**Background**

Contractors who wash façades, glass roofs and solar fields work from lifts, ropes or scaffolds. We make cleaning equipment and sell it through dealers, who also repair it. They ask for a hose-fed cleaning drone: the pump, water and detergent stay on the ground, and the aircraft carries the hose's end and the jet.

**Goals**

- Wash at 150 bar and 10 l/min, with 30 minutes in the air per battery.
- Aim the jet at least 25° up and down in flight. On the ground, it can be set at least 10° to either side.
- The jet leaves at least 100 mm ahead of the area that the rotors sweep.
- Two people unload it and carry it through a 700 mm roof door.
- Dealers repair it with ordinary hand tools.

**Constraints**

- Volume: about 100 a year.
- Making cost: at most €8,000, battery included.
- Mass: at most 14 kg ready to fly, without the hose.
- Space: the rotors sweep a width of at most 1.7 m, so that it can start from a small roof.
- Hose: it lifts 4.6 kg of filled supply hose, which ends in the usual M22 × 1.5 pressure-washer nut with a 14 mm spigot.
- Nozzles: it takes the trade's quarter-inch quick-plug nozzles up to 0.2 kg, with a recoil of up to 50 N.
- Pressure: everything that carries water is rated for 250 bar.
- Landing: it survives 1.5 m/s, square on paving.
- Environment: IP55, since it flies in its own spray.

---

**Lift and time in the air**

I budget 11.1 kg for the aircraft with its cleaning gear. With 4.6 kg of hose that makes 15.7 kg, or 39 N a rotor with four rotors. A 635 mm propeller gives 39 N at 3000 rpm and 75 N at 4200, so nearly half the thrust is left for gusts and recoil.

Its diameter is squeezed from both sides. I estimate 1.8 kW in hover, and at equal thrust the power goes up as the diameter goes down. 500 mm propellers would need 1.8 × 635/500 = 2.3 kW, which empties the 48.2 V, 20.3 Ah pack in under 26 minutes. With 760 mm ones and the same gaps, the sweep grows by 250 mm to 1.78 m and breaks the 1.7 m limit. At 635 it is 894 + 635 = 1529 mm.

Each motor drives its propeller directly. Drag torque is 2.3 N m at 4200 rpm and about 1.2 in hover, against 2.5 peak and 1.5 rated. At 110 rpm/V the peak takes some 29 A in the windings. Two 6800 bearings carry each 10 mm shaft. The motors hang under the arm tips, and their blades swing on shoulder screws and open as they spin.

**Where the recoil goes**

A nozzle under the nose would stay behind the front edge of the rotor discs, some 653 mm ahead of the centre, and could never come near a wall. So a lance carries it out to 785 mm from the pan axis.

The first thought is a head that turns both ways. At 30° to the side, though, 50 N at 0.71 m gives 50 × 0.5 × 0.71 = 18 N m of yaw. Drag torque returns at most 2 × 2.3 = 4.6 N m, and the rotors' 4° cant adds about 1.3 N m a rotor, so I stay under 10. In pitch the same moment needs only 18/(4 × 0.34) = 13 N a rotor, and 36 N is spare. The nozzle therefore swivels up and down only, and the aircraft yaws to sweep sideways.

The sideways setting is a plate on a bush, clamped by two screws in arc slots that stop it at ±15°. A second servo would cost money and, in flight, only repeat what yawing does. The pan axis is 28 mm from the centre, so the recoil of a panned lance passes within about 7 mm of it and hardly yaws the aircraft. The battery's middle is 76 mm behind the centre and balances the lance.

For the swivel I weigh a rotary seal against a hose that bends. A seal at 150 bar adds friction and wears. Instead, one hose runs unbroken from inlet to coupler, and its last 79 mm bend with the nozzle. At 30° the hose's end also moves 6.5 mm off the lance's axis, which makes the bend an S. I estimate a radius of some 40 mm at its tightest, where the hose allows 30. The nozzle's line crosses the swivel axis, so recoil puts no torque on the servo. A 0.2 kg nozzle at 0.11 m needs 0.2 N m and the coupler a little more; the servo gives 0.7 N m rated and 2 peak. A 1:1 link drives a carrier in two small ball bearings. How much a pressurised hose resists bending has to be measured.

**Arms that fold, but not in flight**

With fixed arms the airframe is over 970 mm wide and 750 long, and can't pass the door unless it is tipped on its side. The arms fold by 110° about skewed pins, the front ones back and down, the rear ones forward and up, so that they pass each other.

If the pin alone held an arm, 75 N at 0.40 m would put 30 N m across a 10 mm bush, a couple of some 3 kN. So the lock is a union nut, M33 × 1.5, that draws the arm's flange against the root. I estimate 1.1 kN from a hand-tight collar; at the flange's 15.6 mm radius that keeps the joint shut to 17 N m. Hover at the budgeted mass gives 39 × 0.376 = 15 N m. Level washing at the 12.5 kg reckoned below, leaning 17° into the recoil, gives a front arm (44 + 7 + 6) × 0.376 = 21, and full thrust 28. Both open the faces, so the collar is also a close sleeve over root and flange, whose wear must be worked out before release. A spring leaf clicks into holes in the collar and stops it unscrewing, and a sensor in each root reports a loose one.

**Frame, legs and skin**

Two 2 mm aluminium side plates carry the front beam, bulkhead, battery hoop and tail bar, all cut from stock. The keel runs in one piece from leg to leg. A landing puts 1000 N on each skid, 180 mm outside the side plate: 180 N m. At the holes for the module's pillars the keel is 26 × 14 mm net, so it sees about 210 MPa. 6061-T6 yields at about 275. Arms, legs, skids and lance are bought carbon tubes, bonded into turned or milled aluminium ends, except that printed tees join struts and skids.

The skin is sintered PA12, 1.5 mm thick. At 100 sets a year, moulds for six large shells don't pay. Printing also lets me build screw wells, arm sleeves and seam lips into them. The blades are different: 800 a year in two hands, with a thin twisted section, justify two moulds in glass-filled nylon.

**Keeping its own spray out**

The lid, roof seam, battery mouth and arm roots close on foam; the other upper seams have lips bedded in sealant. Vents have water-repellent mesh, and the belly seam drains. The front motor controllers sit on the arms under milled aluminium covers, cooled by the rotors' inflow. The rear ones lie against the side plates, beside the battery.

Wires run inside the arms and are potted in each root, and the tubes hold spare length for the fold. The servo's lead shares the lance with the hose. The battery slides in from the tail on bevelled rails, one way up only, and a sprung bolt catches it.

A damped camera port hangs under the nose, which the brief doesn't ask for.

**Building and repairing it**

The frame is screwed up in a jig and its dowel holes are reamed through both pieces, so side plates, beam and keel stay a set. Then come the power electronics, yoke, front arms, deck, side shells, rear arms, nose, cowl and lid. Legs, cleaning module and propellers follow, and the battery goes in last. Most of what a dealer undoes is held by screws or hand nuts, though the shells' seams need fresh sealant afterwards. A rear arm's screws lie under a rubber bung, but its plugs need the lid and the cowl off. For a front arm the electronics deck must come out first. That is the price of stacking the deck on the front beam.

**Against the brief**

- Jet 150 bar, 10 l/min: to be tested.
- 30 minutes: missed. 978 Wh at 1.8 kW lasts 33 minutes to a flat battery, with no reserve. Adding up the pieces suggests 12.5 kg instead of 11.1, and then it is about 29. Before release the pack must hold 1280 Wh at its present size and 4.7 kg: hover at 12.5 kg takes 1.8 × (17.1/15.7)^1.5 = 2.05 kW, and 2.05 × 0.5/0.8 = 1.28 kWh leaves a fifth for landing. At some 270 Wh/kg that calls for semi-solid lithium cells, whose fit and 100 A at peak are to be tested, and the flight controller must warn the pilot at that fifth and land by itself before it is gone.
- Aim: met on the ground, ±15° by hand. In flight, missed upward: against 50 N at 25° up, the aircraft leans nose down by atan(45/(168 + 21)) = 13°, so the jet needs 38° from the body and gets 30 + 2. The swivel must reach 37° up, with the hose's bend worked out anew, and it is to be tested with the hose under pressure.
- 100 mm ahead of the rotors: met, about 115 mm with pan and swivel both at their ends.
- 700 mm door: met, about 575 mm over the folded rear blades.
- Sweep 1.7 m: met, 1.53 m.
- 14 kg: met, even at 12.5 kg.
- Hose 4.6 kg: met. At 12.5 kg the rotors carry 42 N each of their 75, and the hose hangs only some 50 mm from the centre.
- Hose nut and quick-plug nozzles: met.
- 50 N recoil: missed for steady washing, level or upward. At 25° up a front rotor carries 41 N of weight, 8 of downward recoil, 16 against pitching and 5 because the lance hangs below the centre of mass: 70 of its 75. At 2.3 × 70/75 = 2.1 N m its motor is over its rated 1.5, as it is with some 1.7 in level washing, so the front rotors need stronger motors and more thrust; the head is to be tested.
- 250 bar: to be tested. The thinnest wall is 1.1 mm of brass, behind the coupler's O-ring.
- Landing: to be tested. The keel holds, but each leg tube sees 1000 N × 130 mm over 331 mm³, some 390 MPa. That, the aluminium ferrule above it, at some 250 MPa, and the two M5 screws at the leg's root, at some 5 kN each, are the weak spots. The ferrule, within a tenth of yield, needs a thicker wall, and the tube a strength stated by its maker; the 1000 N must be worked out from the legs' spring at 12.5 kg.
- IP55: to be tested. The belly seam is open to jets from below, so the boards must be coated.
- Hand tools: met for whole arms, legs and the cleaning module, with the front arms the slow job. Missed for the motor controllers, whose leads are soldered. Before release there must be spares that need no soldering: a rear controller with its capacitor and plugged pigtails, and a front one built into a whole arm, since its cover has no room for plugs.
- €8,000: not costed; it must be added up from quotes before release. Printed skins, bought tubes, the hand-set pan and one root piece for all four arms serve it; the denser pack doesn't.

The changes due before release aren't in the model yet: it still has the 978 Wh pack, and it lacks the swivel's extra travel, the stronger front drives, the thicker ferrules, the coated boards, the flight controller's low-battery warning and self-landing and the spares that need no soldering.

design.py (build123d, millimetres) builds the pieces and their assembly, and ends with product, the parts list, where each made piece names the folder of its shop programs. Its other words: bodies: what moves as one, the first standing still; joins: how the copies of a body hold; joints: a tree, each at 0 in the pose drawn; stops: copies that meet at the end of a range; loops: pins that close a linkage; springs: their two ends; cables: drawn only; order: each copy with the way it comes from, and how far; show: about six seconds of the product at work; limbs: a latch, tab or flap that bends as part of its piece; yearly: how many are made in a year; spec: the ratings, loads, sizes and flows of such a product; drives: what moves each axis; tools: tool points with their payload; balances: it walks, flies, swims or balances; tolerances: datums, sizes and fits that matter, by piece. Part 1 of 5:

FILE: design.py
"""CleanX: a hose-fed cleaning quadcopter with folding arms, a belly module and a lance with a swivelling nozzle."""
import functools
import math

from build123d import *


# ---- Layout: nose toward -y; the arms count front right, front left, rear right, rear left, as one faces the nose
FRONT_ROTOR, REAR_ROTOR = (447, -340, 267), (380, 340, 301)  # where tube axis and rotor axis cross
FRONT_SWEEP, REAR_SWEEP = -23, 31
FRONT_REACH, REAR_REACH = 390, 290  # from the root knuckle's shoulder to the rotor axis
DROOP, CANT, SKEW, FOLD = 5, 4, 10, 110
BLADE_HEADING = (-98, -100, 232, 96)
BLADE_SWING = (-7, 7, 9, -9, -15, 15, 0, 0)
CLOCKWISE = (False, True, True, False)
PAN_Y, PAN, PAN_RANGE = -28, 11, 15
LANCE_Z, RAKE, SWIVEL_RANGE = 143, 2, 30  # the nozzle swivels up and down, so that the rotors meet its recoil with thrust, not with their weak yaw

# ---- Skin
WALL, SEAM = 1.5, 0.3
LAP, LAP_GAP, LAP_T, MESH_T = 3, 0.3, 1, 0.3  # lips behind the seams, bedded in sealant, and water-repellent mesh behind the vents
HULL = [  # y, half width at the belt, half width at the top, bottom, belt, top, radius of the top edge
    (-196, 59, 57, 298, 400, 455, 4), (-170, 59, 57, 273, 400, 455, 4), (-140, 59, 57, 266, 400, 455, 4),
    (-95, 60.5, 58, 256, 395, 455, 4), (-50, 62.5, 59, 243, 388, 454, 5), (-15, 66, 58, 243, 378, 446, 9),
    (60, 73, 60, 243, 368, 433, 13), (140, 77, 60, 243, 358, 418, 14), (196, 73, 54, 243, 352, 410, 14)]
BILGE_R, BELT_R = 12, 60
NOSE_Y, NOSE_CORNER, NOSE_SIDE = -190, (44, -186), (59, -171)
TAIL_Y = HULL[-1][0]
NOSE_SEAM_Y, YOKE_SEAM_Z, COWL_END = -92, 339, (120, 409)
LID_Z, LID_TOP, LID_END, LID_HALF = 449.5, 453, -28, 61
FRONT_FAIRING = [(-2.3, 19, 19, 2), (-14, 19.2, 19.6, 2), (-26, 19.8, 21.6, 2.1), (-38, 20.6, 25.5, 2.3), (-50, 22, 28, 2.4), (-62, 23, 27, 2.4), (-72, 21, 23, 2.2)]  # station, half width, half height, squareness
REAR_FAIRING = [(-2.3, 19, 19, 2), (-18, 20.5, 20.5, 2.2), (-34, 24, 24, 2.6), (-50, 27.5, 27, 3), (-70, 28.5, 29, 3.2), (-90, 26, 29, 3.2)]
VENT_W, VENT_Z = 17, (342, 421)
CAMERA_D, CAMERA_RING, CAMERA_L, CAMERA_Z = 15.5, 20, 14, 439
CAMERA_BEZEL, LIDAR_LUG = (22.4, 2.5), (8, 465)  # the corner cameras' outer ring: diameter, set back; a lug each side of the dome: width, top
LIDAR_Y, LIDAR_D, LIDAR_TOP, LIDAR_SCREW_R = -124, 33, 480, 23
LIDAR_FLANGE, LIDAR_CORD, LIDAR_GROOVE = 2, 2.5, (39.6, 2)
BUTTON_AT, BUTTON_D = (0, -69), 12
LID_SCREWS = [(24, -178), (-24, -178), *[(x * 49.5, y) for y in (-152, -66) for x in (1, -1)], (0, -42.5)]
# The hull is closed against the aircraft's own spray from above and from the sides, and drains through its belly seam. Its seals are closed-cell EPDM foam, drawn as thick as they stand free
SEAL_T, SEAL_GAP = 2, 1.4  # of the lid and the spine, free and fitted
LID_SEAL, LID_SEAL_W, LID_EYE = [(43, -184), (55.5, -171.5), (55.5, -44.5), (47.5, -36.5)], 3, (6, 11)  # right half of its outer edge; it rings each screw
LID_MOUTH, LID_FLANGE_T, LID_LIP = [(42.5, -171), (42.5, -49.5)], 2.4, 6  # the lid's lip hangs into this mouth and keeps the lid flat on its seal
SPINE_AT, SPINE_SLOPE, SPINE_W, SPINE_L, SPINE_SCREWS = (120, 418.6), 8.6, 10, (-3, 75), (8, 48)  # the left roof is screwed down on a ledge of the right one
BAY_SEAL_T, BAY_SEAL_GRIP, BAY_SEAL_OUT, BAY_PLAY = 3, 0.9, 5, 2.5  # the lip of a foam frame in the tail wipes the battery all round; its edges and the mouth count from the battery's sides
BUNG_AT, BUNG_D, BUNG_L = 30, 10, 5  # one rubber bung closes the well over each rear knuckle's screws: height over the arm's axis, width, depth
NOSE_SCREWS, YOKE_SCREWS = [(-104, 418), (-104, 347)], [(-104, 330), (-104, 277)]  # y, z
COWL_SCREWS, SIDE_SCREWS = [(-76, 384), (62, 404)], [(-20, 338), (-68, 262), (84, 257), (172, 273)]
GILL_FROM, GILL_TO, GILLS = (-62, 424), (-3, 383), 8
PANEL_DEPTH, LID_PANEL = 0.5, (25, -88, -50)  # half width, from and to in y
SIDE_PANELS = [[(122, 286), (163, 286), (163, 302), (140, 302)], [(100, 266), (163, 266), (163, 282), (118, 282)]]  # y, z

# ---- Frame
PLATE_X, PLATE_T = 51, 2
FLOOR_Z, RAIL_Z = 247, 261
BEAM_Z, BEAM_HALF, BEAM_BACK = (289, 324), 15, -136
KEEL_HALF, EAR_TOP, UPSTAND_X, UPSTAND_Z, KEEL_R = 15, 262, 45, 311, 4.2
BULKHEAD_Y, BULKHEAD_T, BULKHEAD_TOP = -44, 8, 412
HOOP_Y, HOOP_T, HOOP_Z = 145, 15, (251, 410)
TAIL_BAR_Y, TAIL_BAR_Z, BAY_SEAL_Y = (181, TAIL_Y), (246, 261), TAIL_Y - WALL - BAY_SEAL_T
SHOULDER_Z, SHOULDER_BOLT_Z = (315, 349), (308, 356)
BEAM_SCREWS, KEEL_SCREWS = [(-143, 297), (-143, 316)], [(8, 273), (-8, 304)]
KEEL_DOWELS, KEEL_DOWEL_D = [(-8, 273), (8, 304)], 5  # they carry a touchdown on the skids' ends into the side plates, 0.9 kN each at 3 g
BEAM_DOWELS, DOWEL_D, DOWEL_L = [(-149.5, 293.5), (-149.5, 319.5)], 4, 8  # they carry the front arms' thrust into the side plates
# The frame is screwed up in a jig, each dowel's hole is reamed through side plate and beam or keel together, and the four pieces stay a marked set
BULKHEAD_SCREWS, HOOP_SCREWS = [(-48, 255), (-48, 406)], [(HOOP_Y, 256), (HOOP_Y, 403)]
TAIL_SCREWS, DECK_SCREWS = [(186, 253)], [(-75, 339)]
DECK_T, DECK_Y, SPACER_H, DECK_BEAM_SCREWS = 1.5, (-174, -66), 5, [(35, -147), (-35, -147)]
BATTERY, BATTERY_EDGES, BATTERY_NOSE = (86, 240, 138), (9, 4), 3  # its lower edges are bevelled more than its upper ones, so it goes in one way up only
GUIDE_X, GUIDE_L, GUIDE_OUT = 36, 24, 17  # two pins take the battery's nose before its contacts meet
BATTERY_Z, SOCKET_Z, LATCH_Z = 264, 300, 253
RAIL_X, RAIL_SCREWS, RAIL_HEAD_Z = 37.5, (7, 186), BATTERY_Z - 0.4
RAIL_IN, RAIL_TOP, RAIL_PLAY, RAIL_FLARE = 28, 280, 0.3, (14, 2.5, 1.5)  # flare: length, outward, downward
PILLARS = [(x * 34, PAN_Y + y * 20) for y in (-1, 1) for x in (1, -1)]

# ---- Electronics
BOARD_T = 1.6
POWER_BOARD, POWER_Z, POWER_HOLES = (100, 112), 328, [(x * 36, z * 48) for z in (-1, 1) for x in (1, -1)]
ESC_BOARD, ESC_HOLES = (56, 26), [(-24.5, 0), (24.5, 0)]
POWER_SOCKETS = dict(front=(12, -13), rear=(46.6, 5), bus=(25, -13), rear_bus=(46, -12), lock=(25, -5), radar=(46, -30), ranger=(-14, -44), payload=(0, -43), flight=(0, 50), computer=(43, 30), lidar=(20, 50), button=(-20, 50))
FLIGHT_SOCKETS = dict(power=(0, 17.5), antenna=(22.5, 5.5), radio=(22.5, -7), radar=(8, -17.5), computer=(-10, -17.5))
POLES, POLE_PITCH, POLE_SLOT = 9, 4.5, (1.5, 10.2)  # of the battery's socket
WIRE_PITCH, WIRE_HOLE, XT30_H, XT30_PLUG_H = 5, 1.8, 10, 10  # of the XT30 sockets that feed the controllers, and what a plug adds
ESC_SOCKET, PAYLOAD_SOCKETS = (23.8, 8.4), dict(feed=(0, 3), servo=(-18, 0))
ESC_LANDS, ESC_PHASES = [(-1.4, 9.8), (-5.8, -9.8)], (3.9, 10.7, 17.5)  # plus and minus; the motor's three
REAR_ESC_AT, CAPACITOR, REAR_CAPACITOR_AT = (82, 333), (10, 52), (76, 313)
PHASE_SOCKET, PHASE_PLUG_L, PHASE_AT, PHASE_PITCH, WIRE_D = (18, 14, 5.5), 11, (67, 382), 4, 2.8  # the rear arms' connector: high, long, thick; its face in y and z
FLIGHT_BOARD, FLIGHT_Y, FLIGHT_HOLES, DAMPER_H = (54, 44), -96, [(x * 22.5, y * 17.5) for y in (-1, 1) for x in (1, -1)], 12
CARRIER_T = 4  # the flight controller rides on a brass plate: 98 g on four gel dampers swing at 26 Hz up and down and 12 Hz sideways, under the rotors' 50 Hz and the blades' 100 Hz
PAYLOAD_BOARD, PAYLOAD_HOLES, PAYLOAD_BOARD_Y = (70, 26), [(-30.5, 0), (30.5, 0)], 31
COMPUTER, COMPUTER_Y, COMPUTER_HOLES = (70, 48, 12), -148, [(x * 31, y * 20) for y in (-1, 1) for x in (1, -1)]
SINK_BASE, SINK_H, SINK_FINS = 4, 21, 10
FAN_S, FAN_T, FAN_PITCH = 40, 10, 32
RADAR, RADAR_PITCH, SIDE_RADAR_AT, FRONT_RADAR_AT, RANGER, EAR_T = (34, 26, 5), 42, (70, 286), (NOSE_Y + 13.5, 400), (30, 14, 14), 2
RANGER_FOOT, RANGER_SPLAY, RANGER_PITCH = (-63.5, 115.5, 258.5), 15, 42  # in the left bilge, looking down and outward, clear of the hose, the payload lead and the skid
RADIO, RADIO_AT, RADIO_PITCH = (34, 16, 10), (39, -100), 41

# ---- Arm hinge; stations run along the arm from the root knuckle's shoulder
SPIGOT_D, SPIGOT_END, SPIGOT_SEAT, SEAT_FLOOR, KNUCKLE_BORE = 24, -70, -46, -71.5, 15
KNUCKLE_SCREWS, KNUCKLE_HEAD = (-53, -63), 18  # stations; greatest height of a head over the axis
NECK_D, NECK_END, ROOT_D, RING_D, NOSE_L = 28, -28, 34, 39, 14
PIN_D, PIN_AT, BUSH_D, BUSH_L = 6, (8, -12), 8, 10
TONGUE_R, TONGUE_T, SLOT_W, SLOT_BACK = 7, 15, 15.2, -3.5  # the tongue is a spigot in the fork
EYE_T, EYE_FLAT, FRICTION_WASHER = 12.2, 4, (6.2, 14, 2)  # its eye is spot-faced for two bonded rubber washers
FORK_LEAD_IN = (3.5, 30)  # length and angle of the ramp that squeezes them as the fork, wetted with rubber lubricant, is pushed over
SLOT_END = PIN_AT[1] - (TONGUE_R - (ROOT_D / 2 - PIN_AT[0]) * math.cos(math.radians(FOLD))) / math.sin(math.radians(FOLD))
# The collar is a union nut: it screws onto the root and draws the arm's flange against the root's nose. Greased with PTFE, 4 N m by hand give 1.1 kN, which keep the joint shut to 17 N m.
# It is a close sleeve too, on the root's land and on the flange, and as such carries full thrust
LOCK_THREAD, LOCK_PITCH, LOCK_TRAVEL = 33, 1.5, 17
LOCK_LAND, LOCK_NECK, LOCK_NECK_Z = 33.1, 30.8, (6, 8.5)
ARM_FLANGE_D, ARM_FLANGE_END, ARM_BARREL_D, LIP_END = 31.3, 20, 28.2, 25
# A leaf under the root clicks into a ring of holes in the collar as that is tightened, and bars its way back until a thumb presses the leaf's hump
CATCH_W, CATCH_T, CATCH_BEND_R, CATCH_FLOOR, CATCH_PLAY, CATCH_HOLE_D = 5, 0.4, 1.6, 11.5, 0.2, 2.7
CATCH_SCREW_AT, CATCH_ROOT, CATCH_HUMP, CATCH_AT = -23.5, -19.8, -6.3, 5.5  # stations
CATCH_SLOPES, CATCH_LOW, CATCH_SHOULDER, CATCH_TIP = (35, 55), 13.9, 16.4, 18.2  # angles of the hump's flanks, and heights over the axis
CATCH_TOOTH, COLLAR_HOLE_D, CATCH_PRELOAD, CATCH_PRESS = (2.4, 0.4), 3, 1, 4.5  # wide at foot and tip; degrees that it is bent further than it sits, and that free the collar
STOP_RING_AT, STOP_RING = LIP_END + LOCK_TRAVEL, (27.2, 30.4, 1)  # it keeps the loose collar on the knuckle; bore, outside, thickness
TUBE_PIN, TUBE_PIN_AT = (3, 28), (29, 36)  # a cross pin sets the rotor's cant and backs up the bond; its station in a right and in a left arm
COLLAR_D, COLLAR_L, FLUTES, COLLAR_GROOVE = 40, 41, 18, (39, 32.8, 33.7)  # groove before the end ring: root diameter, stations
TUBE_D, TUBE_WALL, GLUE = 25, 1.5, 0.2
TUBE_START, TUBE_END, KNUCKLE_END = 17, -18, 47  # the end counts from the rotor axis
# The lock sensor lies flush in a 45 degree cone behind the land and faces the plain cone in the collar's mouth: 0.3 away when that is tight, 0.55 a quarter turn before.
# It reaches 0.4 on aluminium, and is bonded in where it switches within the collar's last 40 degrees
SENSOR_D, SENSOR_L, SENSOR_R, SENSOR_ROUND, CONE, CONE_GAP = 3, 12, 17.75, 135, 19.4, 0.4  # CONE: radius plus station on the root's cone
ROOT_WALL, ROOT_SEAL = (NECK_END - 4.2, NECK_END - 2.2), (NECK_D, 34.4, 3)  # a wall in each sleeve of the hull, and the foam ring that the root's shoulder squeezes against it
ROOT_POTTING, INNER_POTTING, OUTER_POTTING, POTTING_L = -49, 239, -48, 7  # the harness is potted in each root, and in the front tubes on both sides of the controller (the last from the rotor axis)
POTTED, POTTED_SENSOR, POTTED_THIN = [(2.2, -2.2), (-2.2, -2.2), (2.2, 2.2), (-2.2, 2.2)], (-0.6, 5.4), 9  # the wires are spread there, so that each is wetted all round

# ---- Pod and motor; heights count from the motor's top face
TUBE_Z, MOUNT_D, MOUNT_T, SOCKET_D, SOCKET_END = 19, 52, 4.5, 29, -46
RIVET_AT, RIVET_ANGLE = -37, 55
MOTOR_PCD, PILOT_D, LEAD_X = 35, 24, 20
CABLE_BUSH, PHASE_R = (6.8, 8, 10, 10), 1.75  # bore, outside, length, flange; the three phase leads lie on this radius in it
POD_R, POD_LONG, POD_TOP, POD_SCREWS = 28.5, 8, 38, [(0, 21.5), (0, -21.5)]
POST_X, POST_D, POST_TOP = 26, 20, 85
RADOME_X, RADOME_D, RADOME_Z = 15, 40, (47, 90)
POST_FOOT, RADOME_FOOT, FOOT_EDGE = [(30, 19), (38, 14.6), (41, 11.8), (45, 10.2), (49, 9.2)], [(30, 26.5), (38, 23.2), (42, 21.4), (45, 20.2)], 35.5  # blends: height and radius of circles that share their outer edge
POD_PANEL = (-4, 20, 12)  # oval recess in a front pod's roof: middle, long, wide
LIGHT = (3, 12, 22)
ESC_U, ESC_HALF, ESC_TOP, ESC_SPLIT, ESC_EDGE, CUFF_END = (-130, -54), 19, 24, -5, 6, -47
ESC_MID = sum(ESC_U) / 2
ESC_ROOM, ESC_ROOF, ESC_PORT, PAD = (68, 27, 4.2), 20, (60, 12), (40, 24, 1)  # pocket: long, wide, corner; its roof; slot in the tube; gap pad
PAD_GAP = 0.75  # the washers under a controller; they let its screws squeeze the pad by a quarter
ESC_NOTCHES, ESC_NOTCH_PITCH, ESC_NOTCH = 7, 7, (5, 11.5, 21.2)  # wide, centre of the round end, floor
CRADLE_SEAMS, CRADLE_SEAM = (ESC_MID - 27, ESC_MID + 27), (0.8, 0.4)  # wide, deep
ESC_SCREWS = [(ESC_MID + u * 22, y * 16.2) for u in (-1, 1) for y in (1, -1)]
MOTOR_D, BASE_T, STATOR_D, STATOR_BORE, STATOR_Z = 76, 2.5, 65, 26, (-25.5, -10.5)
RIM_NOTCHES, RIM_NOTCH = 4, (3, 1)  # in the base's rim: cutter, depth
BELL_BORE, BELL_FLOOR, BELL_BOTTOM = 73, -29.5, -35
SHAFT_D, BEARING_D, BEARING_W, BEARING_Z = 10, 19, 5, (-26, -4.5)  # tight on the shaft, free in the base, where a wave washer preloads them
PROP_R, BLADE_PIVOT, ROOT_R, ROOT_T, WASHER_T, WAVE_GAP, HUB_T = 317.5, 18, 10, 5, 0.5, 0.6, 3.4
GATE_FLAT = 0.8  # a flat on the root's end sinks the gate's scar clear of the hub
HUB_Z = BELL_BOTTOM - ROOT_T - 2 * WASHER_T - WAVE_GAP
BLADE = [  # station from the pivot, chord, sweep of mid chord, thickness, pitch angle, rise
    (12, 17, 0, 4, 0, 0), (26, 21, 0, 4.4, 6, 0), (42, 34, -2, 4.4, 19, -1), (60, 45, -3.5, 4.4, 24, -1), (85, 48, -3.5, 4.3, 22.5, 0),
    (115, 47, -3, 4, 19, 1), (150, 43, -3, 3.6, 16, 2), (190, 38, -2.5, 3.1, 13.5, 3.5), (230, 33, -2, 2.7, 12, 5),
    (265, 28, -2, 2.3, 10.5, 6), (288, 24, -2.5, 2, 9.5, 6.5), (PROP_R - BLADE_PIVOT, 18, -3.5, 1.6, 9.5, 7)]  # 39 N at 3000 rpm, 75 N and 2.3 N m at 4200

# ---- Legs; stations run down the leg from the keel's ear
EAR_AT, LEG_SPLAY, CAP_D, CAP_L = (70, 244), 35, 28, 32
LEG_L = (EAR_AT[1] - CAP_D / 2) / math.cos(math.radians(LEG_SPLAY))
STRUT_D, STRUT_WALL, STRUT_START, SKID_L = 22, 1, 15, 324
LEG_THREAD, LEG_BORE, LEG_SOCKET_L, LEG_FLOOR, LEG_SCREW_Y, LEG_DOWEL_X = 30, 25, 36, 5, 6, 8
PELLET_D, LEG_PELLET = 3, (29, 2.5)  # a nylon plug locks the sleeve's thread: station, length
TEE_D, TEE_L, TEE_STEM = 27, 70, 44
TEE_PIN, TEE_PIN_AT = (3, 26), 29  # a flush cross pin through stem and strut, set in the joint's epoxy, keeps the skid in line and backs up the bond; its height over the skid's axis

# ---- Front bracket
BAR_SCREWS, CHIN_SCREWS, CHIN_Z, LUG_T = [(27, 308), (-27, 308)], [(20, -135), (-20, -135)], 262, 3
CUPS, CUP_Z, BALL_H = [(x * 53, y) for y in (-243, -132) for x in (1, -1)], 240, 12

# ---- Belly module: x forward from the pan axis
HANGER_Z, HANGER_T, PAN_T = 207, 5, 4
PAN_Z = HANGER_Z - PAN_T
PIVOT_D, CLAMP_R = 16, 60
BELLY_X, BELLY_HALF, BELLY_Z, BELLY_CHAMFER, BELLY_WALL = (-63, 67), 48, 105, 13, 2
BELLY_SCREWS = [(x, y * 42) for x in (-57, 61) for y in (1, -1)]
HOLDER_X, HOLDER_HALF, HOLDER_SCREWS = (-58, 63), 15, [(x, y * 9) for x in (-54, 56) for y in (1, -1)]
CLAMP_X, CLAMP_SCREWS, SLEEVE_D = 33, (41, 55), 25
VENT_PLUG_Z, ANCHOR_Z, FACE_SCREW_Z = 23, 32, 40
DIMPLE, BELLY_DIMPLES = (3, 0.6), [(y * 20, z) for z in (174, 189) for y in (1, -1)]  # diameter and depth; y, z
PAYLOAD_SOCKET_AT, PAYLOAD_SOCKET_D, PAYLOAD_PLUG, PAYLOAD_LEAD_Z = (30, 175), 8, (10.5, 30), 228  # M8 connector in the rear wall

# ---- Lance and head: stations along the lance from the pan axis
LANCE_D, LANCE_WALL, LANCE_X, SLEEVE_END = 22, 1.5, (46, 524), 116
HOSE_D, HOSE_BORE, FERRULE_D, PIPE_D, PIPE_PITCH = 9, 5, 12, 9.728, 0.907  # G 1/8 ends
SEALING_RING, STEM_L, FERRULE_L, HOSE_STOP = (10, 13.5, 1), 9, 13, 3  # each end seals on a copper ring, DIN 7603
HEAD_COLLAR_X, HEAD_X, COLLAR_SCREW_X = 501, 519, 530
REAR_BLOCK, WAIST, FRONT_BLOCK, FLANGE = (535, 578, 23, 20), (15, 18), (658, 687, 20.5, 19.5), (690, 22, 22)  # stations, half width, half height
HEAD_WALL, SLOT_HALF = 2, 7
HEAD_EAR, HEAD_RIB, HEAD_RIM, HEAD_PIP, HEAD_DIMPLE_AT = (8, 25), (3, 14, 2.5), (2, 1.2), (683, 5, 1.5), (664, 7.5)  # flange's ears: wide, top; cross rib: thick, half length, high; rim: wide, high; pip: station, diameter, high
HEAD_SCREWS = [(544, -18.5), (570, -18.5), *[(x, s * 17.3) for x in (666, 686) for s in (1, -1)]]
SERVO, SERVO_AT, SERVO_FLOOR, CRANK, LINK_Z, LINK_T = (35, 13, 26), (566, 11.5), -20.5, 11, 9.5, 2.5  # the servo lies flat over the hose
SERVO_LUGS, SERVO_LUG_D, SERVO_LUG_Z = [(547, -9.5), (578.5, 8.5)], 7, (5, 7)  # station and side
SWIVEL_X, CARRIER_FRONT, CARRIER_BACK, TRUNNION_Z = 678, 8, 6, 13.5
SWIVEL_BEARING = (9, 4)  # outside diameter and width of a 684
LINK_L = math.hypot(SWIVEL_X - SERVO_AT[0], SERVO_AT[1])
PLUG_D, PLUG_BORE, PLUG_NOSE, BALL_D, BALL_AT, BALL_R, SLEEVE_TRAVEL = 11.9, 12, 9.5, 3, 55.5, 6.75, 4  # the pressure-washer trade's quarter-inch quick coupler
COUPLER_L, COUPLER_SEAT, SLEEVE_LAND, GUARD = 62, 42, (52, 57), (65, 102)
SHANK_D, SHANK_L = 13.6, 7  # the coupler's end in the carrier

PITCH = {2.5: 0.45, 3: 0.5, 4: 0.7, 5: 0.8, 6: 1}
CLEAR = {2.5: 2.9, 3: 3.4, 4: 4.5, 5: 5.5}
TIGHT, PRINT_PLAY, CLINCH_D = 0.02, 0.4, 4.2  # press seats; what a printed seat is wider than its guest; hole of an M2.5 or M3 clinch nut
PILOT = {2.2: 1.7, 2.9: 2.3}  # for thread-forming screws
X, Y, Z = Vector(1, 0, 0), Vector(0, 1, 0), Vector(0, 0, 1)
UP = (Align.CENTER, Align.CENTER, Align.MIN)
SUB = Mode.SUBTRACT


# ================================================================ Frames and features
def sin(degrees):
    return math.sin(math.radians(degrees))


def cos(degrees):
    return math.cos(math.radians(degrees))


def spot(frame, *point):
    """A point of a frame, in the coordinates that the frame stands in."""
    return (frame * Pos(*point)).position


def way(frame, *direction):
    return spot(frame, *direction) - frame.position


def facing(at, out):
    return Plane(Vector(at), z_dir=Vector(out)).location


def arm_frames(k):
    """Tube (x outward, at the rotor axis), pod (on the motor's top face), hinge (z outward, x to the side it folds to) and root (as hinge, not skewed)."""
    side, fore = (1, -1)[k % 2], (1, -1)[k // 2]
    (x, y, z), sweep, reach = ((FRONT_ROTOR, FRONT_SWEEP, FRONT_REACH), (REAR_ROTOR, REAR_SWEEP, REAR_REACH))[k // 2]
    tip, out = Vector(side * x, y, z), Vector(side * cos(sweep) * cos(DROOP), sin(sweep) * cos(DROOP), -sin(DROOP))
    inward = Z.cross(out).normalized() * side * fore
    up = out.cross(Z.cross(out)).normalized()
    tube = Plane(tip, out, up * cos(CANT) - inward * sin(CANT)).location
    hinge = Plane(tip - out * reach, inward * cos(SKEW) - up * sin(SKEW) * fore, out).location
    return tube, tube * Rot(0, -DROOP, 0) * Pos(0, 0, -TUBE_Z), hinge, Plane(tip - out * reach, inward, out).location


ARMS = range(4)
TUBE, POD, HINGE, ROOT = zip(*(arm_frames(k) for k in ARMS))
CATCHES = [hinge * Rot(0, 0, 180 * (way(hinge, 0, 1, 0).Z > 0)) for hinge in HINGE]  # as hinge, y downward
BUNGS = [frame * Plane((0, -BUNG_AT, sum(KNUCKLE_SCREWS) / 2), Z, -Y).location for frame in CATCHES[2:]]
ROTOR = [POD[k] * Rot(0, 0, BLADE_HEADING[k] - math.degrees(math.atan2(way(POD[k], 1, 0, 0).Y, way(POD[k], 1, 0, 0).X))) for k in ARMS]
LEG = [Plane((s * EAR_AT[0], 0, EAR_AT[1]), (s * cos(LEG_SPLAY), 0, sin(LEG_SPLAY)), (s * sin(LEG_SPLAY), 0, -cos(LEG_SPLAY))).location for s in (1, -1)]
HANGER = Pos(0, PAN_Y, 0) * Rot(0, 0, -90)
BELLY = HANGER * Rot(0, 0, PAN)
RAKED = Pos(0, 0, LANCE_Z) * Rot(0, -RAKE, 0)
LANCE = BELLY * RAKED
ALONG = LANCE * Plane.YZ.location  # z along the lance
ACROSS = LANCE * Rot(90, 0, 0)  # y up, z along the swivel's axis
COUPLER = ALONG * Pos(0, 0, SWIVEL_X + CARRIER_FRONT)
CORNER_VENT = [Plane((s * (NOSE_CORNER[0] + NOSE_SIDE[0]) / 2, (NOSE_CORNER[1] + NOSE_SIDE[1]) / 2, sum(VENT_Z) / 2), (1, s, 0), (s, -1, 0)).location for s in (1, -1)]
CAMERAS = [facing((0, NOSE_Y - 1.5, CAMERA_Z), -Y), *[facing((s * 54, -182, CAMERA_Z - 1), (s * sin(42), -cos(42), 0.1)) for s in (1, -1)],
           *[facing((s * 66, TAIL_Y - 2, 378), (s * sin(35), cos(35), 0)) for s in (1, -1)]]
SPINE = Pos(0, *SPINE_AT) * Rot(-SPINE_SLOPE, 0, 0)
RANGER_AT = Plane(RANGER_FOOT, Y, (-sin(RANGER_SPLAY), 0, -cos(RANGER_SPLAY))).location


def outline(plane, points, radius=0):
    with BuildSketch(plane) as sketch:
        Polygon(*points, align=None)
        if radius:
            fillet(sketch.vertices(), radius)
    return sketch.sketch


def both(points):
    """A whole outline from its right half."""
    return [*points, *[(-a, b) for a, b in reversed(points) if a]]


def spin(profile):
    """Revolves a half section (radius, z) about z."""
    revolve(outline(Plane.XZ, profile), axis=Axis.Z)


def ease(sketch, corners, radius):
    """Rounds the inside corners that a cutter leaves."""
    fillet([v for v in sketch.vertices() if any(math.dist((v.X, v.Y), c) < 0.01 for c in corners)], radius)


def prism(plane, points, start, end, mode=Mode.ADD, radius=0):
    extrude(outline(plane.offset(start), points, radius), end - start, plane.z_dir, mode=mode)


def block(xs, ys, zs, mode=Mode.ADD, frame=Location()):
    with Locations(frame * Pos(sum(xs) / 2, sum(ys) / 2, sum(zs) / 2)):
        Box(*(abs(b - a) for a, b in (xs, ys, zs)), mode=mode)


def rod(at, along, d, start, end, mode=Mode.ADD):
    with Locations(facing(at, along) * Pos(0, 0, start)):
        Cylinder(d / 2, end - start, align=UP, mode=mode)


def drilled(at, along, d, depth, **more):
    return dict(at=tuple(Vector(at)), along=tuple(Vector(along).normalized()), d=d, depth=depth, **more)


def tapped(at, along, size, depth):
    return drilled(at, along, round(size - PITCH[size], 2), depth + 3 * PITCH[size], tap=size, tap_depth=depth)


def cut(holes):
    """Holes as the drill leaves them: point, thread or reamed size, and countersink."""
    for h in holes:
        r, deep = h["d"] / 2, h["depth"]
        wide, long = h.get("tap", h.get("ream", h["d"])) / 2, h.get("tap_depth", deep - 0.5 * ("ream" in h))
        sunk = h.get("countersink", 0) / 2
        mouth = [(sunk + 0.6, -1.5), (sunk + 0.6, -0.6), (wide, sunk - wide)] if sunk else [(wide, -1.5)]
        steps = [(wide, long), (r, long)] if wide > r else []
        with BuildPart() as tool:
            spin([(0, -1.5), *mouth, *steps, (r, deep), (0, deep + 0.6 * r)])
        add(facing(h["at"], h["along"]) * tool.part, mode=SUB)


# ================================================================ Skin
def hull_row(y):
    """The hull's sizes at y, on curves through HULL that never overshoot."""
    k = min(max(sum(r[0] <= y for r in HULL) - 1, 0), len(HULL) - 2)
    rates = [[(v - u) / (b[0] - a[0]) for u, v in zip(a, b)] for a, b in zip(HULL, HULL[1:])]
    slopes = [rates[0], *([2 * p * q / (p + q) if p * q > 0 else 0 for p, q in zip(a, b)] for a, b in zip(rates, rates[1:])), rates[-1]]
    h = HULL[k + 1][0] - HULL[k][0]
    t = (y - HULL[k][0]) / h
    return [(1 + 2 * t) * (1 - t) ** 2 * a + t * (1 - t) ** 2 * h * p + t * t * (3 - 2 * t) * b + t * t * (t - 1) * h * q for a, b, p, q in zip(HULL[k], HULL[k + 1], slopes[k], slopes[k + 1])]


def hull_x(y, z):
    _, wide, narrow, _, belt, top, _ = hull_row(y)
    return wide - (wide - narrow) * max(z - belt, 0) / (top - belt)


def hull_section(y, wall):
    _, wide, narrow, low, belt, top, edge = hull_row(y)
    chin = math.hypot(1, (hull_row(y + 1)[3] - hull_row(y - 1)[3]) / 2)
    with BuildSketch(Plane.XZ.offset(-y)) as section:
        Polygon(*both([(wide - wall, low + wall * chin), (wide - wall, belt), (narrow - wall, top - wall)]), align=None)
        for level, radius in ((belt, BELT_R), (low + wall * chin, BILGE_R), (top - wall, edge)):
            fillet([v for v in section.vertices() if abs(v.Y - level) < 1e-6], radius - wall)
    return section.sketch


@functools.cache
def fuselage(wall=0):
    """The body's outside, or with a wall the room in it."""
    stations = [HULL[0][0] + k * (TAIL_Y - wall - HULL[0][0]) / 17 for k in range(18)]
    (x, y), slant = NOSE_CORNER, wall * (math.sqrt(2) - 1)
    with BuildPart() as body:
        loft([hull_section(s, wall) for s in stations])
        with BuildSketch(Plane.XY.offset(200)) as plan:
            with BuildLine():
                ThreePointArc((slant - x, y + wall), (0, NOSE_Y + wall), (x - slant, y + wall))
                Polyline((x - slant, y + wall), (x - slant + 60, y + wall + 60), (x - slant + 60, 220), (slant - x - 60, 220), (slant - x - 60, y + wall + 60), (slant - x, y + wall))
            make_face()
            fillet(plan.vertices().group_by(Axis.Y)[0], 4 - wall)
        extrude(amount=300, mode=Mode.INTERSECT)
    return body.part


def fairing(k, wall=0):
    """The hull's sleeve round an arm's root."""
    rows = (FRONT_FAIRING, REAR_FAIRING)[k // 2]
    with BuildPart() as sleeve:
        for n, (u, wide, high, square) in enumerate(rows):
            with BuildSketch(Plane(ROOT[k]).offset(u - 3 * wall * (n == 0) - wall * (n == len(rows) - 1))):
                with BuildLine():
                    rays = [(cos(a), sin(a), (abs(cos(a)) ** square + abs(sin(a)) ** square) ** (-1 / square)) for a in range(0, 360, 15)]
                    Spline(*[(c * r * (wide - wall), s * r * (high - wall)) for c, s, r in rays], periodic=True)
                make_face()
        loft()
    return sleeve.part


def zone(points, xs=(-150, 150)):
    prism(Plane.YZ, points, *xs, Mode.INTERSECT)


def shell(points, arms=(), xs=(-150, 150)):
    """The skin within an outline seen from the side, with the sleeves of some arms."""
    add(fuselage())
    for k in arms:
        add(fairing(k))
    zone(points, xs)
    add(fuselage(WALL), mode=SUB)
    for k in arms:
        with BuildPart(mode=Mode.PRIVATE) as room:
            add(fairing(k, WALL))
            block((-40, 40), (-40, 40), ROOT_WALL, SUB, HINGE[k])
        add(room.part, mode=SUB)
        rod(HINGE[k].position, way(HINGE[k], 0, 0, 1), ROOT_D + 0.8, ROOT_WALL[1], 0, SUB)
        rod(HINGE[k].position, way(HINGE[k], 0, 0, 1), NECK_D + 1.4, ROOT_WALL[0] - 1, 0, SUB)
        block((0, 30), (-8, 8), (SLOT_END - 5, 0), SUB, HINGE[k])  # window for the folded tongue
        block((-CATCH_W / 2 - 0.6, CATCH_W / 2 + 0.6), (0, 30), (CATCH_HUMP - 8, 0), SUB, CATCHES[k])  # for the catch's hump
        rod(spot(CATCHES[k], 0, 0, ROOT_WALL[1] + 2), way(CATCHES[k], 0, 1, 0), 3, 0, 30, SUB)  # drain


@functools.cache
def layer(outer, inner):
    """What lies between two depths under the body's outside."""
    with BuildPart() as skin:
        add(fuselage(outer))
        add(fuselage(inner), mode=SUB)
    return skin.part


def lap(seam, xs=(-150, 150)):
    """A lip behind a seam, which reaches under the shell to the left of the line (y, z) and sheds what water gets through."""
    def beside(off):
        ways = [Vector(a[1] - b[1], b[0] - a[0]).normalized() for a, b in zip(seam, seam[1:])]
        return [tuple(Vector(p) + (u + v) * (off / (1 + u.dot(v))))[:2] for p, u, v in zip(seam, [ways[0], *ways], [*ways, ways[-1]])]

    for depths, (a, b) in (((WALL - 0.5, WALL + LAP_GAP + LAP_T / 2), (-LAP, -0.5)), ((WALL + LAP_GAP, WALL + LAP_GAP + LAP_T), (0.5 - LAP, LAP))):
        with BuildPart(mode=Mode.PRIVATE) as strip:
            add(layer(*depths))
            zone([*beside(a), *beside(b)[::-1]], xs)
        add(strip.part)


def side_bosses(places, sides=(1, -1)):
    """Wells that reach in to the side plates, each for an M3 screw."""
    for s in sides:
        for y, z in places:
            at, out = (s * (PLATE_X + PLATE_T), y, z), hull_x(y, z) - PLATE_X - PLATE_T
            rod(at, X * s, 10, 0, out - 0.8)
            rod(at, X * s, 6.6, 2, out + 3, SUB)
            rod(at, X * s, CLEAR[3], -1, 3, SUB)


def lid_seal_plan(play=0):
    with BuildSketch() as plan:
        add(outline(Plane.XY, both(LID_SEAL), 8))
        offset(amount=-LID_SEAL_W, mode=SUB)
        with Locations(*LID_SCREWS):
            Circle(LID_EYE[1] / 2)
            Circle(LID_EYE[0] / 2, mode=SUB)
        if play:
            offset(amount=play)
    return plan.sketch


def lid_seat(front, back):
    """A length of the flange that the lid lies on, with the seal's groove and blind bosses for the screws."""
    with BuildPart() as flange:
        add(fuselage(WALL - 0.5))
        block((-80, 80), (front, back), (LID_Z - LID_FLANGE_T, LID_Z), Mode.INTERSECT)
        prism(Plane.XY, both(LID_MOUTH), LID_Z - 5, LID_Z + 1, SUB, 8)
    add(flange.part)
    for x, y in LID_SCREWS:
        if front < y < back:
            rod((x, y, LID_Z), -Z, 7, 0, 11)
            rod((x, y, LID_Z), -Z, PILOT[2.9], -1, 9.5, SUB)
    extrude(Pos(0, 0, LID_Z) * lid_seal_plan(0.3), SEAL_GAP, -Z, mode=SUB)


def make_lid_seal():
    with BuildPart() as seal:
        extrude(lid_seal_plan(), SEAL_T)
    return seal.part


def camera_boss(frame):
    at, out = frame.position, way(frame, 0, 0, 1)
    with BuildPart() as boss:
        spin([(0, 0), (CAMERA_RING / 2 - 1.2, 0), (CAMERA_RING / 2, -1.2), (CAMERA_RING / 2, -CAMERA_L - 2), (0, -CAMERA_L - 2)])
    add(frame * boss.part)
    rod(at, out, CAMERA_D + PRINT_PLAY, -CAMERA_L - 0.5, 5, SUB)
    rod(at, out, 9, -CAMERA_L - 6, 0, SUB)


def knuckle_up(k):
    """The knuckle's cross axis, turned upward."""
    across = way(HINGE[k], 0, 1, 0)
    return across if across.Z > 0 else -across


def make_yoke_shell():
    with BuildPart() as yoke:
        shell([(-260, 200), (NOSE_SEAM_Y, 200), (NOSE_SEAM_Y, YOKE_SEAM_Z), (-260, YOKE_SEAM_Z)], arms=(0, 1))
        lap([(-260, YOKE_SEAM_Z), (NOSE_SEAM_Y, YOKE_SEAM_Z), (NOSE_SEAM_Y, 200)])
        for frame in CORNER_VENT:
            block((-VENT_W / 2 - 3, VENT_W / 2 + 3), (YOKE_SEAM_Z - sum(VENT_Z) / 2, 0), (-8, 3), SUB, frame)
        side_bosses(YOKE_SCREWS)
        for x, z in BAR_SCREWS:
            rod((x, NOSE_Y, z), Y, 8, 0, 9)
            rod((x, NOSE_Y, z), Y, PILOT[2.9], -1, 8, SUB)
        for x, y in CHIN_SCREWS:
            rod((x, y, CHIN_Z), Z, 8, 0, 10)
            rod((x, y, CHIN_Z), Z, PILOT[2.9], -1, 8.5, SUB)
    return yoke.part


def make_nose_shell():
    with BuildPart() as nose:
        shell([(-260, YOKE_SEAM_Z + SEAM), (NOSE_SEAM_Y, YOKE_SEAM_Z + SEAM), (NOSE_SEAM_Y, LID_Z), (-260, LID_Z)])
        lap([(NOSE_SEAM_Y, LID_Z - LID_FLANGE_T - LAP_GAP), (NOSE_SEAM_Y, YOKE_SEAM_Z + LAP + 3)])
        side_bosses(NOSE_SCREWS)
        high = (VENT_Z[1] - VENT_Z[0]) / 2
        for frame in CORNER_VENT:
            block((-VENT_W / 2 - 1.2, VENT_W / 2 + 1.2), (-high - 1.2, high + 1.2), (-5, -0.5), frame=frame)
            block((-VENT_W / 2, VENT_W / 2), (-high, high), (-7, 3), SUB, frame)
        for frame in CAMERAS[1:3]:
            rod(frame.position, way(frame, 0, 0, -1), CAMERA_BEZEL[0], CAMERA_BEZEL[1], CAMERA_L - 4)
        for frame in CAMERAS[:3]:
            camera_boss(frame)
        lid_seat(NOSE_Y, NOSE_SEAM_Y)
        for s in (1, -1):  # bosses for the front radar, which looks forward between them through the skin
            rod((s * RADAR_PITCH / 2, *FRONT_RADAR_AT), -Y, 7, EAR_T, EAR_T + 9.7)
            rod((s * RADAR_PITCH / 2, *FRONT_RADAR_AT), -Y, PILOT[2.9], 0, EAR_T + 8.6, SUB)
    return nose.part


def make_corner_vent():
    wide, high = (VENT_W - PRINT_PLAY) / 2, (VENT_Z[1] - VENT_Z[0] - PRINT_PLAY) / 2
    with BuildPart() as vent:
        block((-wide, wide), (-high, high), (-6.5, -0.3))
        for ys in ((-high + 1, -2.5), (-1, high - 1)):
            block((1 - wide, wide - 1), ys, (-5, 0), SUB)
            with Locations((0, sum(ys) / 2, -6)):
                with GridLocations(3.6, 0, 4, 1):
                    Box(1.8, ys[1] - ys[0] - 4, 4, mode=SUB)
    return vent.part


def make_vent_mesh():
    with BuildPart() as mesh:
        Box(VENT_W - 1, VENT_Z[1] - VENT_Z[0] - 1, MESH_T, align=UP)
    return mesh.part


@functools.cache
def make_right_gill_mesh():
    (a, top), (b, low) = GILL_FROM, GILL_TO
    with BuildPart() as mesh:
        add(layer(WALL, WALL + MESH_T))
        zone([(a - 23, top + 5), (a + 14, top + 5), (b + 14, low + 5), (b + 22, low - 4), (b - 14, low - 5), (a - 23, top - 2)], (0, 150))
    return mesh.part


def make_left_gill_mesh():
    return mirror(make_right_gill_mesh(), Plane.YZ)


def make_cowl():
    y, z = COWL_END
    with BuildPart() as cowl:
        shell([(NOSE_SEAM_Y + SEAM, YOKE_SEAM_Z + SEAM), (y, z + SEAM), (y, 470), (LID_END + SEAM, 470), (LID_END + SEAM, LID_Z), (NOSE_SEAM_Y + SEAM, LID_Z)])
        side_bosses(COWL_SCREWS)
        lid_seat(NOSE_SEAM_Y + SEAM, LID_END)
        for n in range(GILLS):
            y, z = (a + (b - a) * n / (GILLS - 1) for a, b in zip(GILL_FROM, GILL_TO))
            prism(Plane.YZ, [(y - 19, z + 2.6), (y + 12, z + 2.6), (y + 19, z - 2.6), (y - 12, z - 2.6)], -90, 90, SUB, 0.8)
    return cowl.part


def bay_frame(more):
    """A line so far outside the battery's section, with square lower corners."""
    half, top, bevel = BATTERY[0] / 2 + more, BATTERY_Z + BATTERY[2] + more, BATTERY_EDGES[1] + more * (2 - math.sqrt(2))
    return both([(half, BATTERY_Z - more), (half, top - bevel), (half - bevel, top)])


def make_bay_seal():
    with BuildPart() as seal:
        prism(Plane.XY, bay_frame(BAY_SEAL_OUT), 0, BAY_SEAL_T)
        extrude(Pos(0, BATTERY_Z) * Plane.XZ.to_local_coords(battery_section(0, BAY_SEAL_GRIP)), BAY_SEAL_T, Z, mode=SUB)
    return seal.part

def bay_mouth():
    """The battery's way through the tail wall, with the groove for its seal."""
    with BuildPart() as rim:
        prism(Plane.XZ, bay_frame(BAY_SEAL_OUT + 2.5), 0.5 - TAIL_Y, 1.3 - BAY_SEAL_Y)
        block((-60, SEAM / 2), (0, 210), (200, 470), SUB)
        block((0, 60), (0, BAY_SEAL_Y), (200, RAIL_TOP + 1), SUB)  # lower down, the rail's end backs the seal
    add(rim.part)
    prism(Plane.XZ, bay_frame(BAY_SEAL_OUT), WALL - TAIL_Y, -BAY_SEAL_Y, SUB)
    extrude(Pos(0, 0, BATTERY_Z) * battery_section(BAY_SEAL_Y - 2, -BAY_PLAY), 10, Y, mode=SUB)
    block((-1, PLATE_X + 0.3), (BAY_SEAL_Y - 2, 210), (TAIL_BAR_Z[0] - 0.3, RAIL_Z + 0.3), SUB)
    block((-1, BATTERY[0] / 2 - BATTERY_EDGES[0] + 1), (BAY_SEAL_Y - 2, 210), (RAIL_Z, BATTERY_Z), SUB)


def bung_well():
    """Over the rear knuckle's screws, with a niche in the hull's side for the driver."""
    def slot(wide, start, end, mode=Mode.ADD):
        with BuildSketch(Plane(BUNGS[0]).offset(start)) as plan:
            SlotCenterToCenter(KNUCKLE_SCREWS[0] - KNUCKLE_SCREWS[1], wide)
        extrude(plan.sketch, end - start, mode=mode)

    with BuildPart() as niche:
        slot(BUNG_D + 7, -BUNG_L - 1, 45)
        add(fuselage(0.5), mode=Mode.INTERSECT)
    add(niche.part)
    slot(BUNG_D + 4, -BUNG_L - 1, 0)
    slot(BUNG_D + 4, 0, 60, SUB)
    slot(BUNG_D, -BUNG_L - 8, 1, SUB)


@functools.cache
def side_shell():
    """What the right and the left shell share, as the right one has it."""
    y, z = COWL_END
    with BuildPart() as side:
        shell([(NOSE_SEAM_Y + SEAM, 200), (260, 200), (260, 470), (y + SEAM, 470), (y + SEAM, z), (NOSE_SEAM_Y + SEAM, YOKE_SEAM_Z)], arms=(2,), xs=(SEAM / 2, 150))
        lap([(NOSE_SEAM_Y + 2 * LAP, YOKE_SEAM_Z + (z - YOKE_SEAM_Z) * 2 * LAP / (y - NOSE_SEAM_Y)), (y, z), (y, 470)], (SEAM, 150))
        for panel in SIDE_PANELS:
            with BuildPart(mode=Mode.PRIVATE) as recess:
                prism(Plane.YZ, panel, 60, 90, radius=2)
                add(fuselage(PANEL_DEPTH), mode=SUB)
            add(recess.part, mode=SUB)
        side_bosses(SIDE_SCREWS, (1,))
        camera_boss(CAMERAS[3])
        bay_mouth()
        block((-1, LATCH_HALF + 4), (TAIL_Y - 2.5, 210), (230, RAIL_Z), SUB)
        block((-1, 100), (-KEEL_HALF - 0.6, KEEL_HALF + 0.6), (220, EAR_TOP + 0.6), SUB)
        bung_well()
        for x, y in PILLARS[::2]:
            rod((x, y, 235), Z, 11, 0, 15, SUB)
        rod((0, PAN_Y, 235), Z, 12, 0, 15, SUB)  # payload lead
    return side.part


def spine_land(xs, end):
    """A flat under the roof, from under the cowl's lip to a station."""
    block(xs, (SPINE_L[0], 2), (0, 0.6), frame=SPINE)
    block(xs, (1, end), (0, 1.8), frame=SPINE)


def make_right_shell():
    ledge, end = -SEAL_GAP - WALL, SPINE_L[1] - BAY_SEAL_T
    with BuildPart() as side:
        add(side_shell())
        spine_land((SEAM / 2, 3), end)
        block((SEAM / 2, 3), (SPINE_L[0], end), (ledge, 0), frame=SPINE)
        block((-SPINE_W, 3), (SPINE_L[0], end), (ledge, -SEAL_GAP), frame=SPINE)
        for u in SPINE_SCREWS:
            at, down = spot(SPINE, -SPINE_W / 2, u, 0), way(SPINE, 0, 0, -1)
            rod(at, down, 4.4, 0, 2)
            rod(at, down, 6, SEAL_GAP, 6.4)
            rod(at, down, PILOT[2.2], -1, 5.6, SUB)
    return side.part


def ranger_pocket(start, end, more, mode=Mode.ADD):
    with BuildSketch(Plane(RANGER_AT).offset(start)) as plan:
        RectangleRounded(RANGER[0] + 2 * more, RANGER[1] + 2 * more, 2 + more)
        SlotCenterToCenter(RANGER_PITCH, 7 + 2 * more)
    extrude(plan.sketch, end - start, mode=mode)


def make_left_shell():
    with BuildPart() as side:
        add(mirror(side_shell(), Plane.YZ, mode=Mode.PRIVATE))
        spine_land((-SPINE_W - 0.3, -SEAM / 2), SPINE_L[1] + 1)
        block((-SPINE_W - 0.3, 1), (SPINE_L[0] - 1, SPINE_L[1] + 0.2), (-SEAL_GAP - 0.3, 0), SUB, SPINE)
        block((-SPINE_W - 0.3, 1), (SPINE_L[0] - 1, SPINE_L[1] - BAY_SEAL_T + 1), (-6, 0), SUB, SPINE)
        for u in SPINE_SCREWS:
            at, up = spot(SPINE, -SPINE_W / 2, u, 0), way(SPINE, 0, 0, 1)
            rod(at, up, 2.5, -1, 5, SUB)
            rod(at, up, 4.8, WALL, 5, SUB)
        with BuildPart() as pocket:  # for the downward ranger, open only to the outside; its lead's hole is filled with sealant
            ranger_pocket(-WALL, RANGER[2] + 5, PRINT_PLAY + WALL)
            add(fuselage(0.5), mode=Mode.INTERSECT)
        ranger_pocket(0, RANGER[2] + 10, PRINT_PLAY, SUB)
        out = way(RANGER_AT, 0, 0, 1)
        for s in (1, -1):
            rod(spot(RANGER_AT, s * RANGER_PITCH / 2, 0, 0), -out, 7, 0, 9.7)
            rod(spot(RANGER_AT, s * RANGER_PITCH / 2, 0, 0), -out, PILOT[2.9], -1, 8.6, SUB)
        rod(RANGER_FOOT, -out, 5, -1, 3, SUB)
    return side.part


def make_spine_seal():
    with BuildPart() as seal:
        block((-SPINE_W, SEAM / 2), SPINE_L, (0, SEAL_T))
        for u in SPINE_SCREWS:
            rod((-SPINE_W / 2, u, 0), Z, 4.4, 0, SEAL_T, SUB)
    return seal.part


def make_bung():
    """Its shank is 0.3 a side wider than the well, and hollow."""
    pitch = KNUCKLE_SCREWS[0] - KNUCKLE_SCREWS[1]
    with BuildPart() as bung:
        with BuildSketch():
            SlotCenterToCenter(pitch, BUNG_D + 3)
        extrude(amount=1.5, taper=10)
        with BuildSketch():
            SlotCenterToCenter(pitch, BUNG_D + 0.6)
            SlotCenterToCenter(pitch, BUNG_D - 3.4, mode=SUB)
        extrude(amount=-BUNG_L)
        chamfer(bung.faces().sort_by(Axis.Z)[0].outer_wire().edges(), 0.8)
    return bung.part


def lidar_screws():
    return [(LIDAR_SCREW_R * cos(a), LIDAR_Y + LIDAR_SCREW_R * sin(a)) for a in (90, 210, 330)]


def make_lid():
    (x, y), (side, back) = NOSE_CORNER, NOSE_SIDE
    with BuildPart() as lid:
        with BuildSketch(Plane.XY.offset(LID_Z)) as plan:
            with BuildLine():
                ThreePointArc((-x, y - 0.5), (0, NOSE_Y - 0.5), (x, y - 0.5))
                Polyline((x, y - 0.5), (side - 1, back - 1), (LID_HALF, LID_END), (-LID_HALF, LID_END), (1 - side, back - 1), (-x, y - 0.5))
            make_face()
            fillet(plan.vertices(), 5)
        extrude(amount=LID_TOP - LID_Z)
        fillet(lid.edges().group_by(Axis.Z)[-1], 2.5)
        (half, front), (_, back) = LID_MOUTH
        for inset, zs, mode in ((PRINT_PLAY, (LID_Z - LID_LIP, LID_Z), Mode.ADD), (PRINT_PLAY + WALL, (LID_Z - LID_LIP, LID_TOP - WALL), SUB)):
            prism(Plane.XY, both([(half - inset, front + inset), (half - inset, back - inset)]), *zs, mode, 8 - inset)
        rod((*BUTTON_AT, LID_TOP - PANEL_DEPTH), -Z, BUTTON_D + 8, 0, WALL)
        with Locations((0, LIDAR_Y, LID_TOP)):
            Cone(LIDAR_D / 2 + 11, LIDAR_D / 2 + 3.5, 7, align=UP)
        prism(Plane.XZ.offset(-LIDAR_Y), both([(LIDAR_D / 2 + 8, LID_TOP), (LIDAR_D / 2 + 3, LIDAR_LUG[1])]), -LIDAR_LUG[0] / 2, LIDAR_LUG[0] / 2, radius=1.5)
        rod((0, LIDAR_Y, LID_Z), Z, 2 * LIDAR_SCREW_R + 8, 0, 3)
        rod((0, LIDAR_Y, LID_Z), Z, LIDAR_D + 0.6, -1, 20, SUB)
        rod((0, LIDAR_Y, LID_Z), Z, LIDAR_GROOVE[0], -1, LIDAR_GROOVE[1], SUB)  # seat of the seal
        for x, y in lidar_screws():
            rod((x, y, LID_Z), Z, PILOT[2.2], -1, 5.3, SUB)
        for x, y in LID_SCREWS:
            rod((x, y, LID_Z), Z, 3.2, -1, 5, SUB)
            rod((x, y, LID_Z), Z, 6.2, 1.6, 5, SUB)
        prism(Plane.XY, both([(LID_PANEL[0], y) for y in LID_PANEL[1:]]), LID_TOP - PANEL_DEPTH, LID_TOP + 1, SUB, 3)
        rod((*BUTTON_AT, LID_Z), Z, BUTTON_D + PRINT_PLAY, -1, 5, SUB)
    return lid.part


def strut(a, b, wide, deep):
    a, b = Vector(a), Vector(b)
    with BuildSketch(Plane(a, Y.cross(b - a), b - a)) as section:
        RectangleRounded(wide, deep, 1.5)
    extrude(section.sketch, (b - a).length)


def make_front_bracket():
    with BuildPart() as bracket:
        prism(Plane.XZ, both([(31, 292), (31, 304)]), -NOSE_Y, 7 - NOSE_Y, radius=3)
        for x, z in BAR_SCREWS:
            rod((x, NOSE_Y, z), -Y, 8, 0, LUG_T)
            block((x - 4, x + 4), (NOSE_Y - LUG_T, NOSE_Y), (300, z))
            rod((x, NOSE_Y, z), -Y, 3.2, -1, 4, SUB)
        prism(Plane.XY, both([(46, -160), (46, -126)]), CHIN_Z - 4, CHIN_Z, radius=8)
        prism(Plane.XY, both([(12, -152), (12, -132)]), CHIN_Z - 5, CHIN_Z + 1, SUB, 4)
        for x, y in CUPS:
            s, cup = math.copysign(1, x), (x, y, CUP_Z + 2)
            if y < NOSE_Y:
                strut((s * 26, NOSE_Y - 5, 297), (x - s * 2, y + 7, CUP_Z + 2), 6.5, 7)
                strut((s * 41, -156, CHIN_Z - 2.5), (x - s * 3, y + 7, CUP_Z + 2), 4, 4)
            else:
                strut((s * 42, y - 9, CHIN_Z - 2.5), (x - s, y - 8, CUP_Z + 2), 5, 5)
            rod(cup, Z, 18, -2, 4)
            rod(cup, Z, 12, 0, 9, SUB)
            rod(cup, Z, 7, -3, 1, SUB)
            rod(cup, Z, 15, -8, -2, SUB)
        for x, y in CHIN_SCREWS:
            rod((x, y, CHIN_Z), Z, 3.2, -5, 1, SUB)
            rod((x, y, CHIN_Z), -Z, 6.2, LUG_T, 5, SUB)
    return bracket.part


def make_damper_plate():
    low = CUP_Z - BALL_H
    with BuildPart() as plate:
        prism(Plane.XY, both([(30, -218), (30, -160)]), 245, 248, radius=12)
        rod((0, -189, 248), Z, 30, 0, 7)
        rod((0, -189, 240), Z, 25, 0, 20, SUB)  # the gimbal port's seat
        for x, y in CUPS:
            s, t = math.copysign(1, x), math.copysign(1, y + 189)
            strut((s * 23, -189 + t * 21, 245.5), (x - s * 8, y - t * 6, low - 1), 4, 9)
            rod((x, y, low), Z, 20, -2, 0)
            rod((x, y, low), Z, 7, -3, 1, SUB)
            rod((x, y, low), Z, 15, 0, BALL_H, SUB)
            rod((x, y, low), Z, 12, -8, -2, SUB)
    return plate.part


# ================================================================ Frame
def edge_holes(places, size, depth):
    """Tapped holes in both ends of a member between the side plates."""
    return [tapped((s * PLATE_X, y, z), X * -s, size, depth) for s in (1, -1) for y, z in places]


def into(frame, holes):
    """Holes of the aircraft, as a piece that stands in that frame has them."""
    back = frame.inverse()
    return [{**h, "at": tuple(spot(back, *h["at"])), "along": tuple(way(back, *h["along"]))} for h in holes]


PLATE_NECK, PLATE_NECK_R, KEEL_RELIEF_R = (-113, 345), 10, 4  # the front arms' thrust passes the neck and the keel's notch, so their inside corners are well rounded
PLATE_OUTLINE = [(-154, 288), (-52, FLOOR_Z), (-KEEL_HALF - 0.3, FLOOR_Z), (-KEEL_HALF - 0.3, EAR_TOP + KEEL_R), (KEEL_HALF + 0.3, EAR_TOP + KEEL_R), (KEEL_HALF + 0.3, FLOOR_Z),
                 (BAY_SEAL_Y - 0.5, FLOOR_Z), (BAY_SEAL_Y - 0.5, 268), (168, 300), (168, 366), (153, 410), (120, 410), (-40, 426), (PLATE_NECK[0], 426), PLATE_NECK, (-154, 324)]
PLATE_WINDOWS = [[(-118, 291), (-96, 287), (-92, 274), (-60, 270), (-60, 315), (-112, 315)],
                 [(-105, 356), (-84, 356), (-84, 409), (-105, 409)],
                 [(-65, 323), (-35, 323), (-35, 398), (-65, 398)],
                 [(-38, 258), (-24, 258), (-24, 310), (-38, 310)],
                 [(24, 282), (40, 282), (40, 310), (24, 310)],
                 [(-10, 319), (44, 319), (44, 350), (-10, 350)],
                 [(-28, 359), (52, 359), (52, 407), (-28, 415)],
                 [(72, 359), (132, 359), (132, 401), (72, 406)],
                 [(102, 257), (132, 257), (132, 310), (102, 310)],
                 [(25, 256), (72, 256), (72, 273), (25, 273)]]
PLATE_CLEARANCE = [(p, CLEAR[4]) for p in BEAM_SCREWS + KEEL_SCREWS + BULKHEAD_SCREWS + HOOP_SCREWS + TAIL_SCREWS] + [(p, CLEAR[3]) for p in DECK_SCREWS] + [((HOOP_Y, z), CLEAR[5]) for z in SHOULDER_BOLT_Z]
ESC_PLATE_SCREWS = [(REAR_ESC_AT[0] + u, REAR_ESC_AT[1]) for u, _ in ESC_HOLES]
RADAR_SCREWS = [(SIDE_RADAR_AT[0] + s * RADAR_PITCH / 2, SIDE_RADAR_AT[1]) for s in (1, -1)]
PLATE_NUTS = NOSE_SCREWS + YOKE_SCREWS + COWL_SCREWS + SIDE_SCREWS + RADAR_SCREWS
PLATE_HOLES = ([drilled((y, z, PLATE_T), -Z, CLINCH_D, PLATE_T + 0.5) for y, z in PLATE_NUTS + ESC_PLATE_SCREWS]
               + [drilled((y, z, PLATE_T), -Z, d - 0.2, PLATE_T + 1.5, ream=d - TIGHT) for d, places in ((DOWEL_D, BEAM_DOWELS), (KEEL_DOWEL_D, KEEL_DOWELS)) for y, z in places])


def plate_with(points, thickness, windows=(), clearance=(), radius=2):
    """A flat blank with its windows and plain holes."""
    prism(Plane.XY, points, 0, thickness, radius=radius)
    pierce(thickness, windows, clearance)


def pierce(thickness, windows, clearance):
    for window in windows:
        prism(Plane.XY, window, -1, thickness + 1, SUB, 4)
    for at, d in clearance:
        rod((*at, -1), Z, d, 0, thickness + 2, SUB)


def make_side_plate():
    with BuildPart() as plate:
        with BuildSketch() as blank:
            Polygon(*PLATE_OUTLINE, align=None)
            ease(blank, [PLATE_NECK], PLATE_NECK_R)
            ease(blank, PLATE_OUTLINE, 0.5)
            with Locations((0, EAR_TOP + KEEL_R - KEEL_RELIEF_R)):
                SlotCenterToCenter(2 * (KEEL_HALF + 0.3), 2 * KEEL_RELIEF_R, mode=SUB)
        extrude(amount=PLATE_T)
        pierce(PLATE_T, PLATE_WINDOWS, PLATE_CLEARANCE)
        cut(PLATE_HOLES)
    return plate.part


def plan(k, across, u):
    return tuple(spot(ROOT[k], across, 0, u))[:2]


def knuckle_holes(k, top):
    """Holes over a knuckle's spigot, countersunk so that each screw fills the spigot's wall and stays out of its bore."""
    up, axis = knuckle_up(k), [spot(HINGE[k], 0, 0, u) for u in KNUCKLE_SCREWS]
    heights = [(top - p.Z) / up.Z for p in axis]
    return [drilled(p + up * high, -up, CLEAR[4], 11, countersink=round(9 + 2 * max(high - KNUCKLE_HEAD, 0), 1)) for p, high in zip(axis, heights)]


def knuckle_seat(k):
    """The bore that takes a root knuckle's spigot, with its face and lead-in."""
    with BuildPart() as seat:
        spin([(0, SEAT_FLOOR), (SPIGOT_D / 2, SEAT_FLOOR), (SPIGOT_D / 2, SPIGOT_SEAT - 0.5), (SPIGOT_D / 2 + 0.5, SPIGOT_SEAT), (30, SPIGOT_SEAT), (30, SPIGOT_SEAT + 8), (0, SPIGOT_SEAT + 8)])
    add(HINGE[k] * seat.part, mode=SUB)
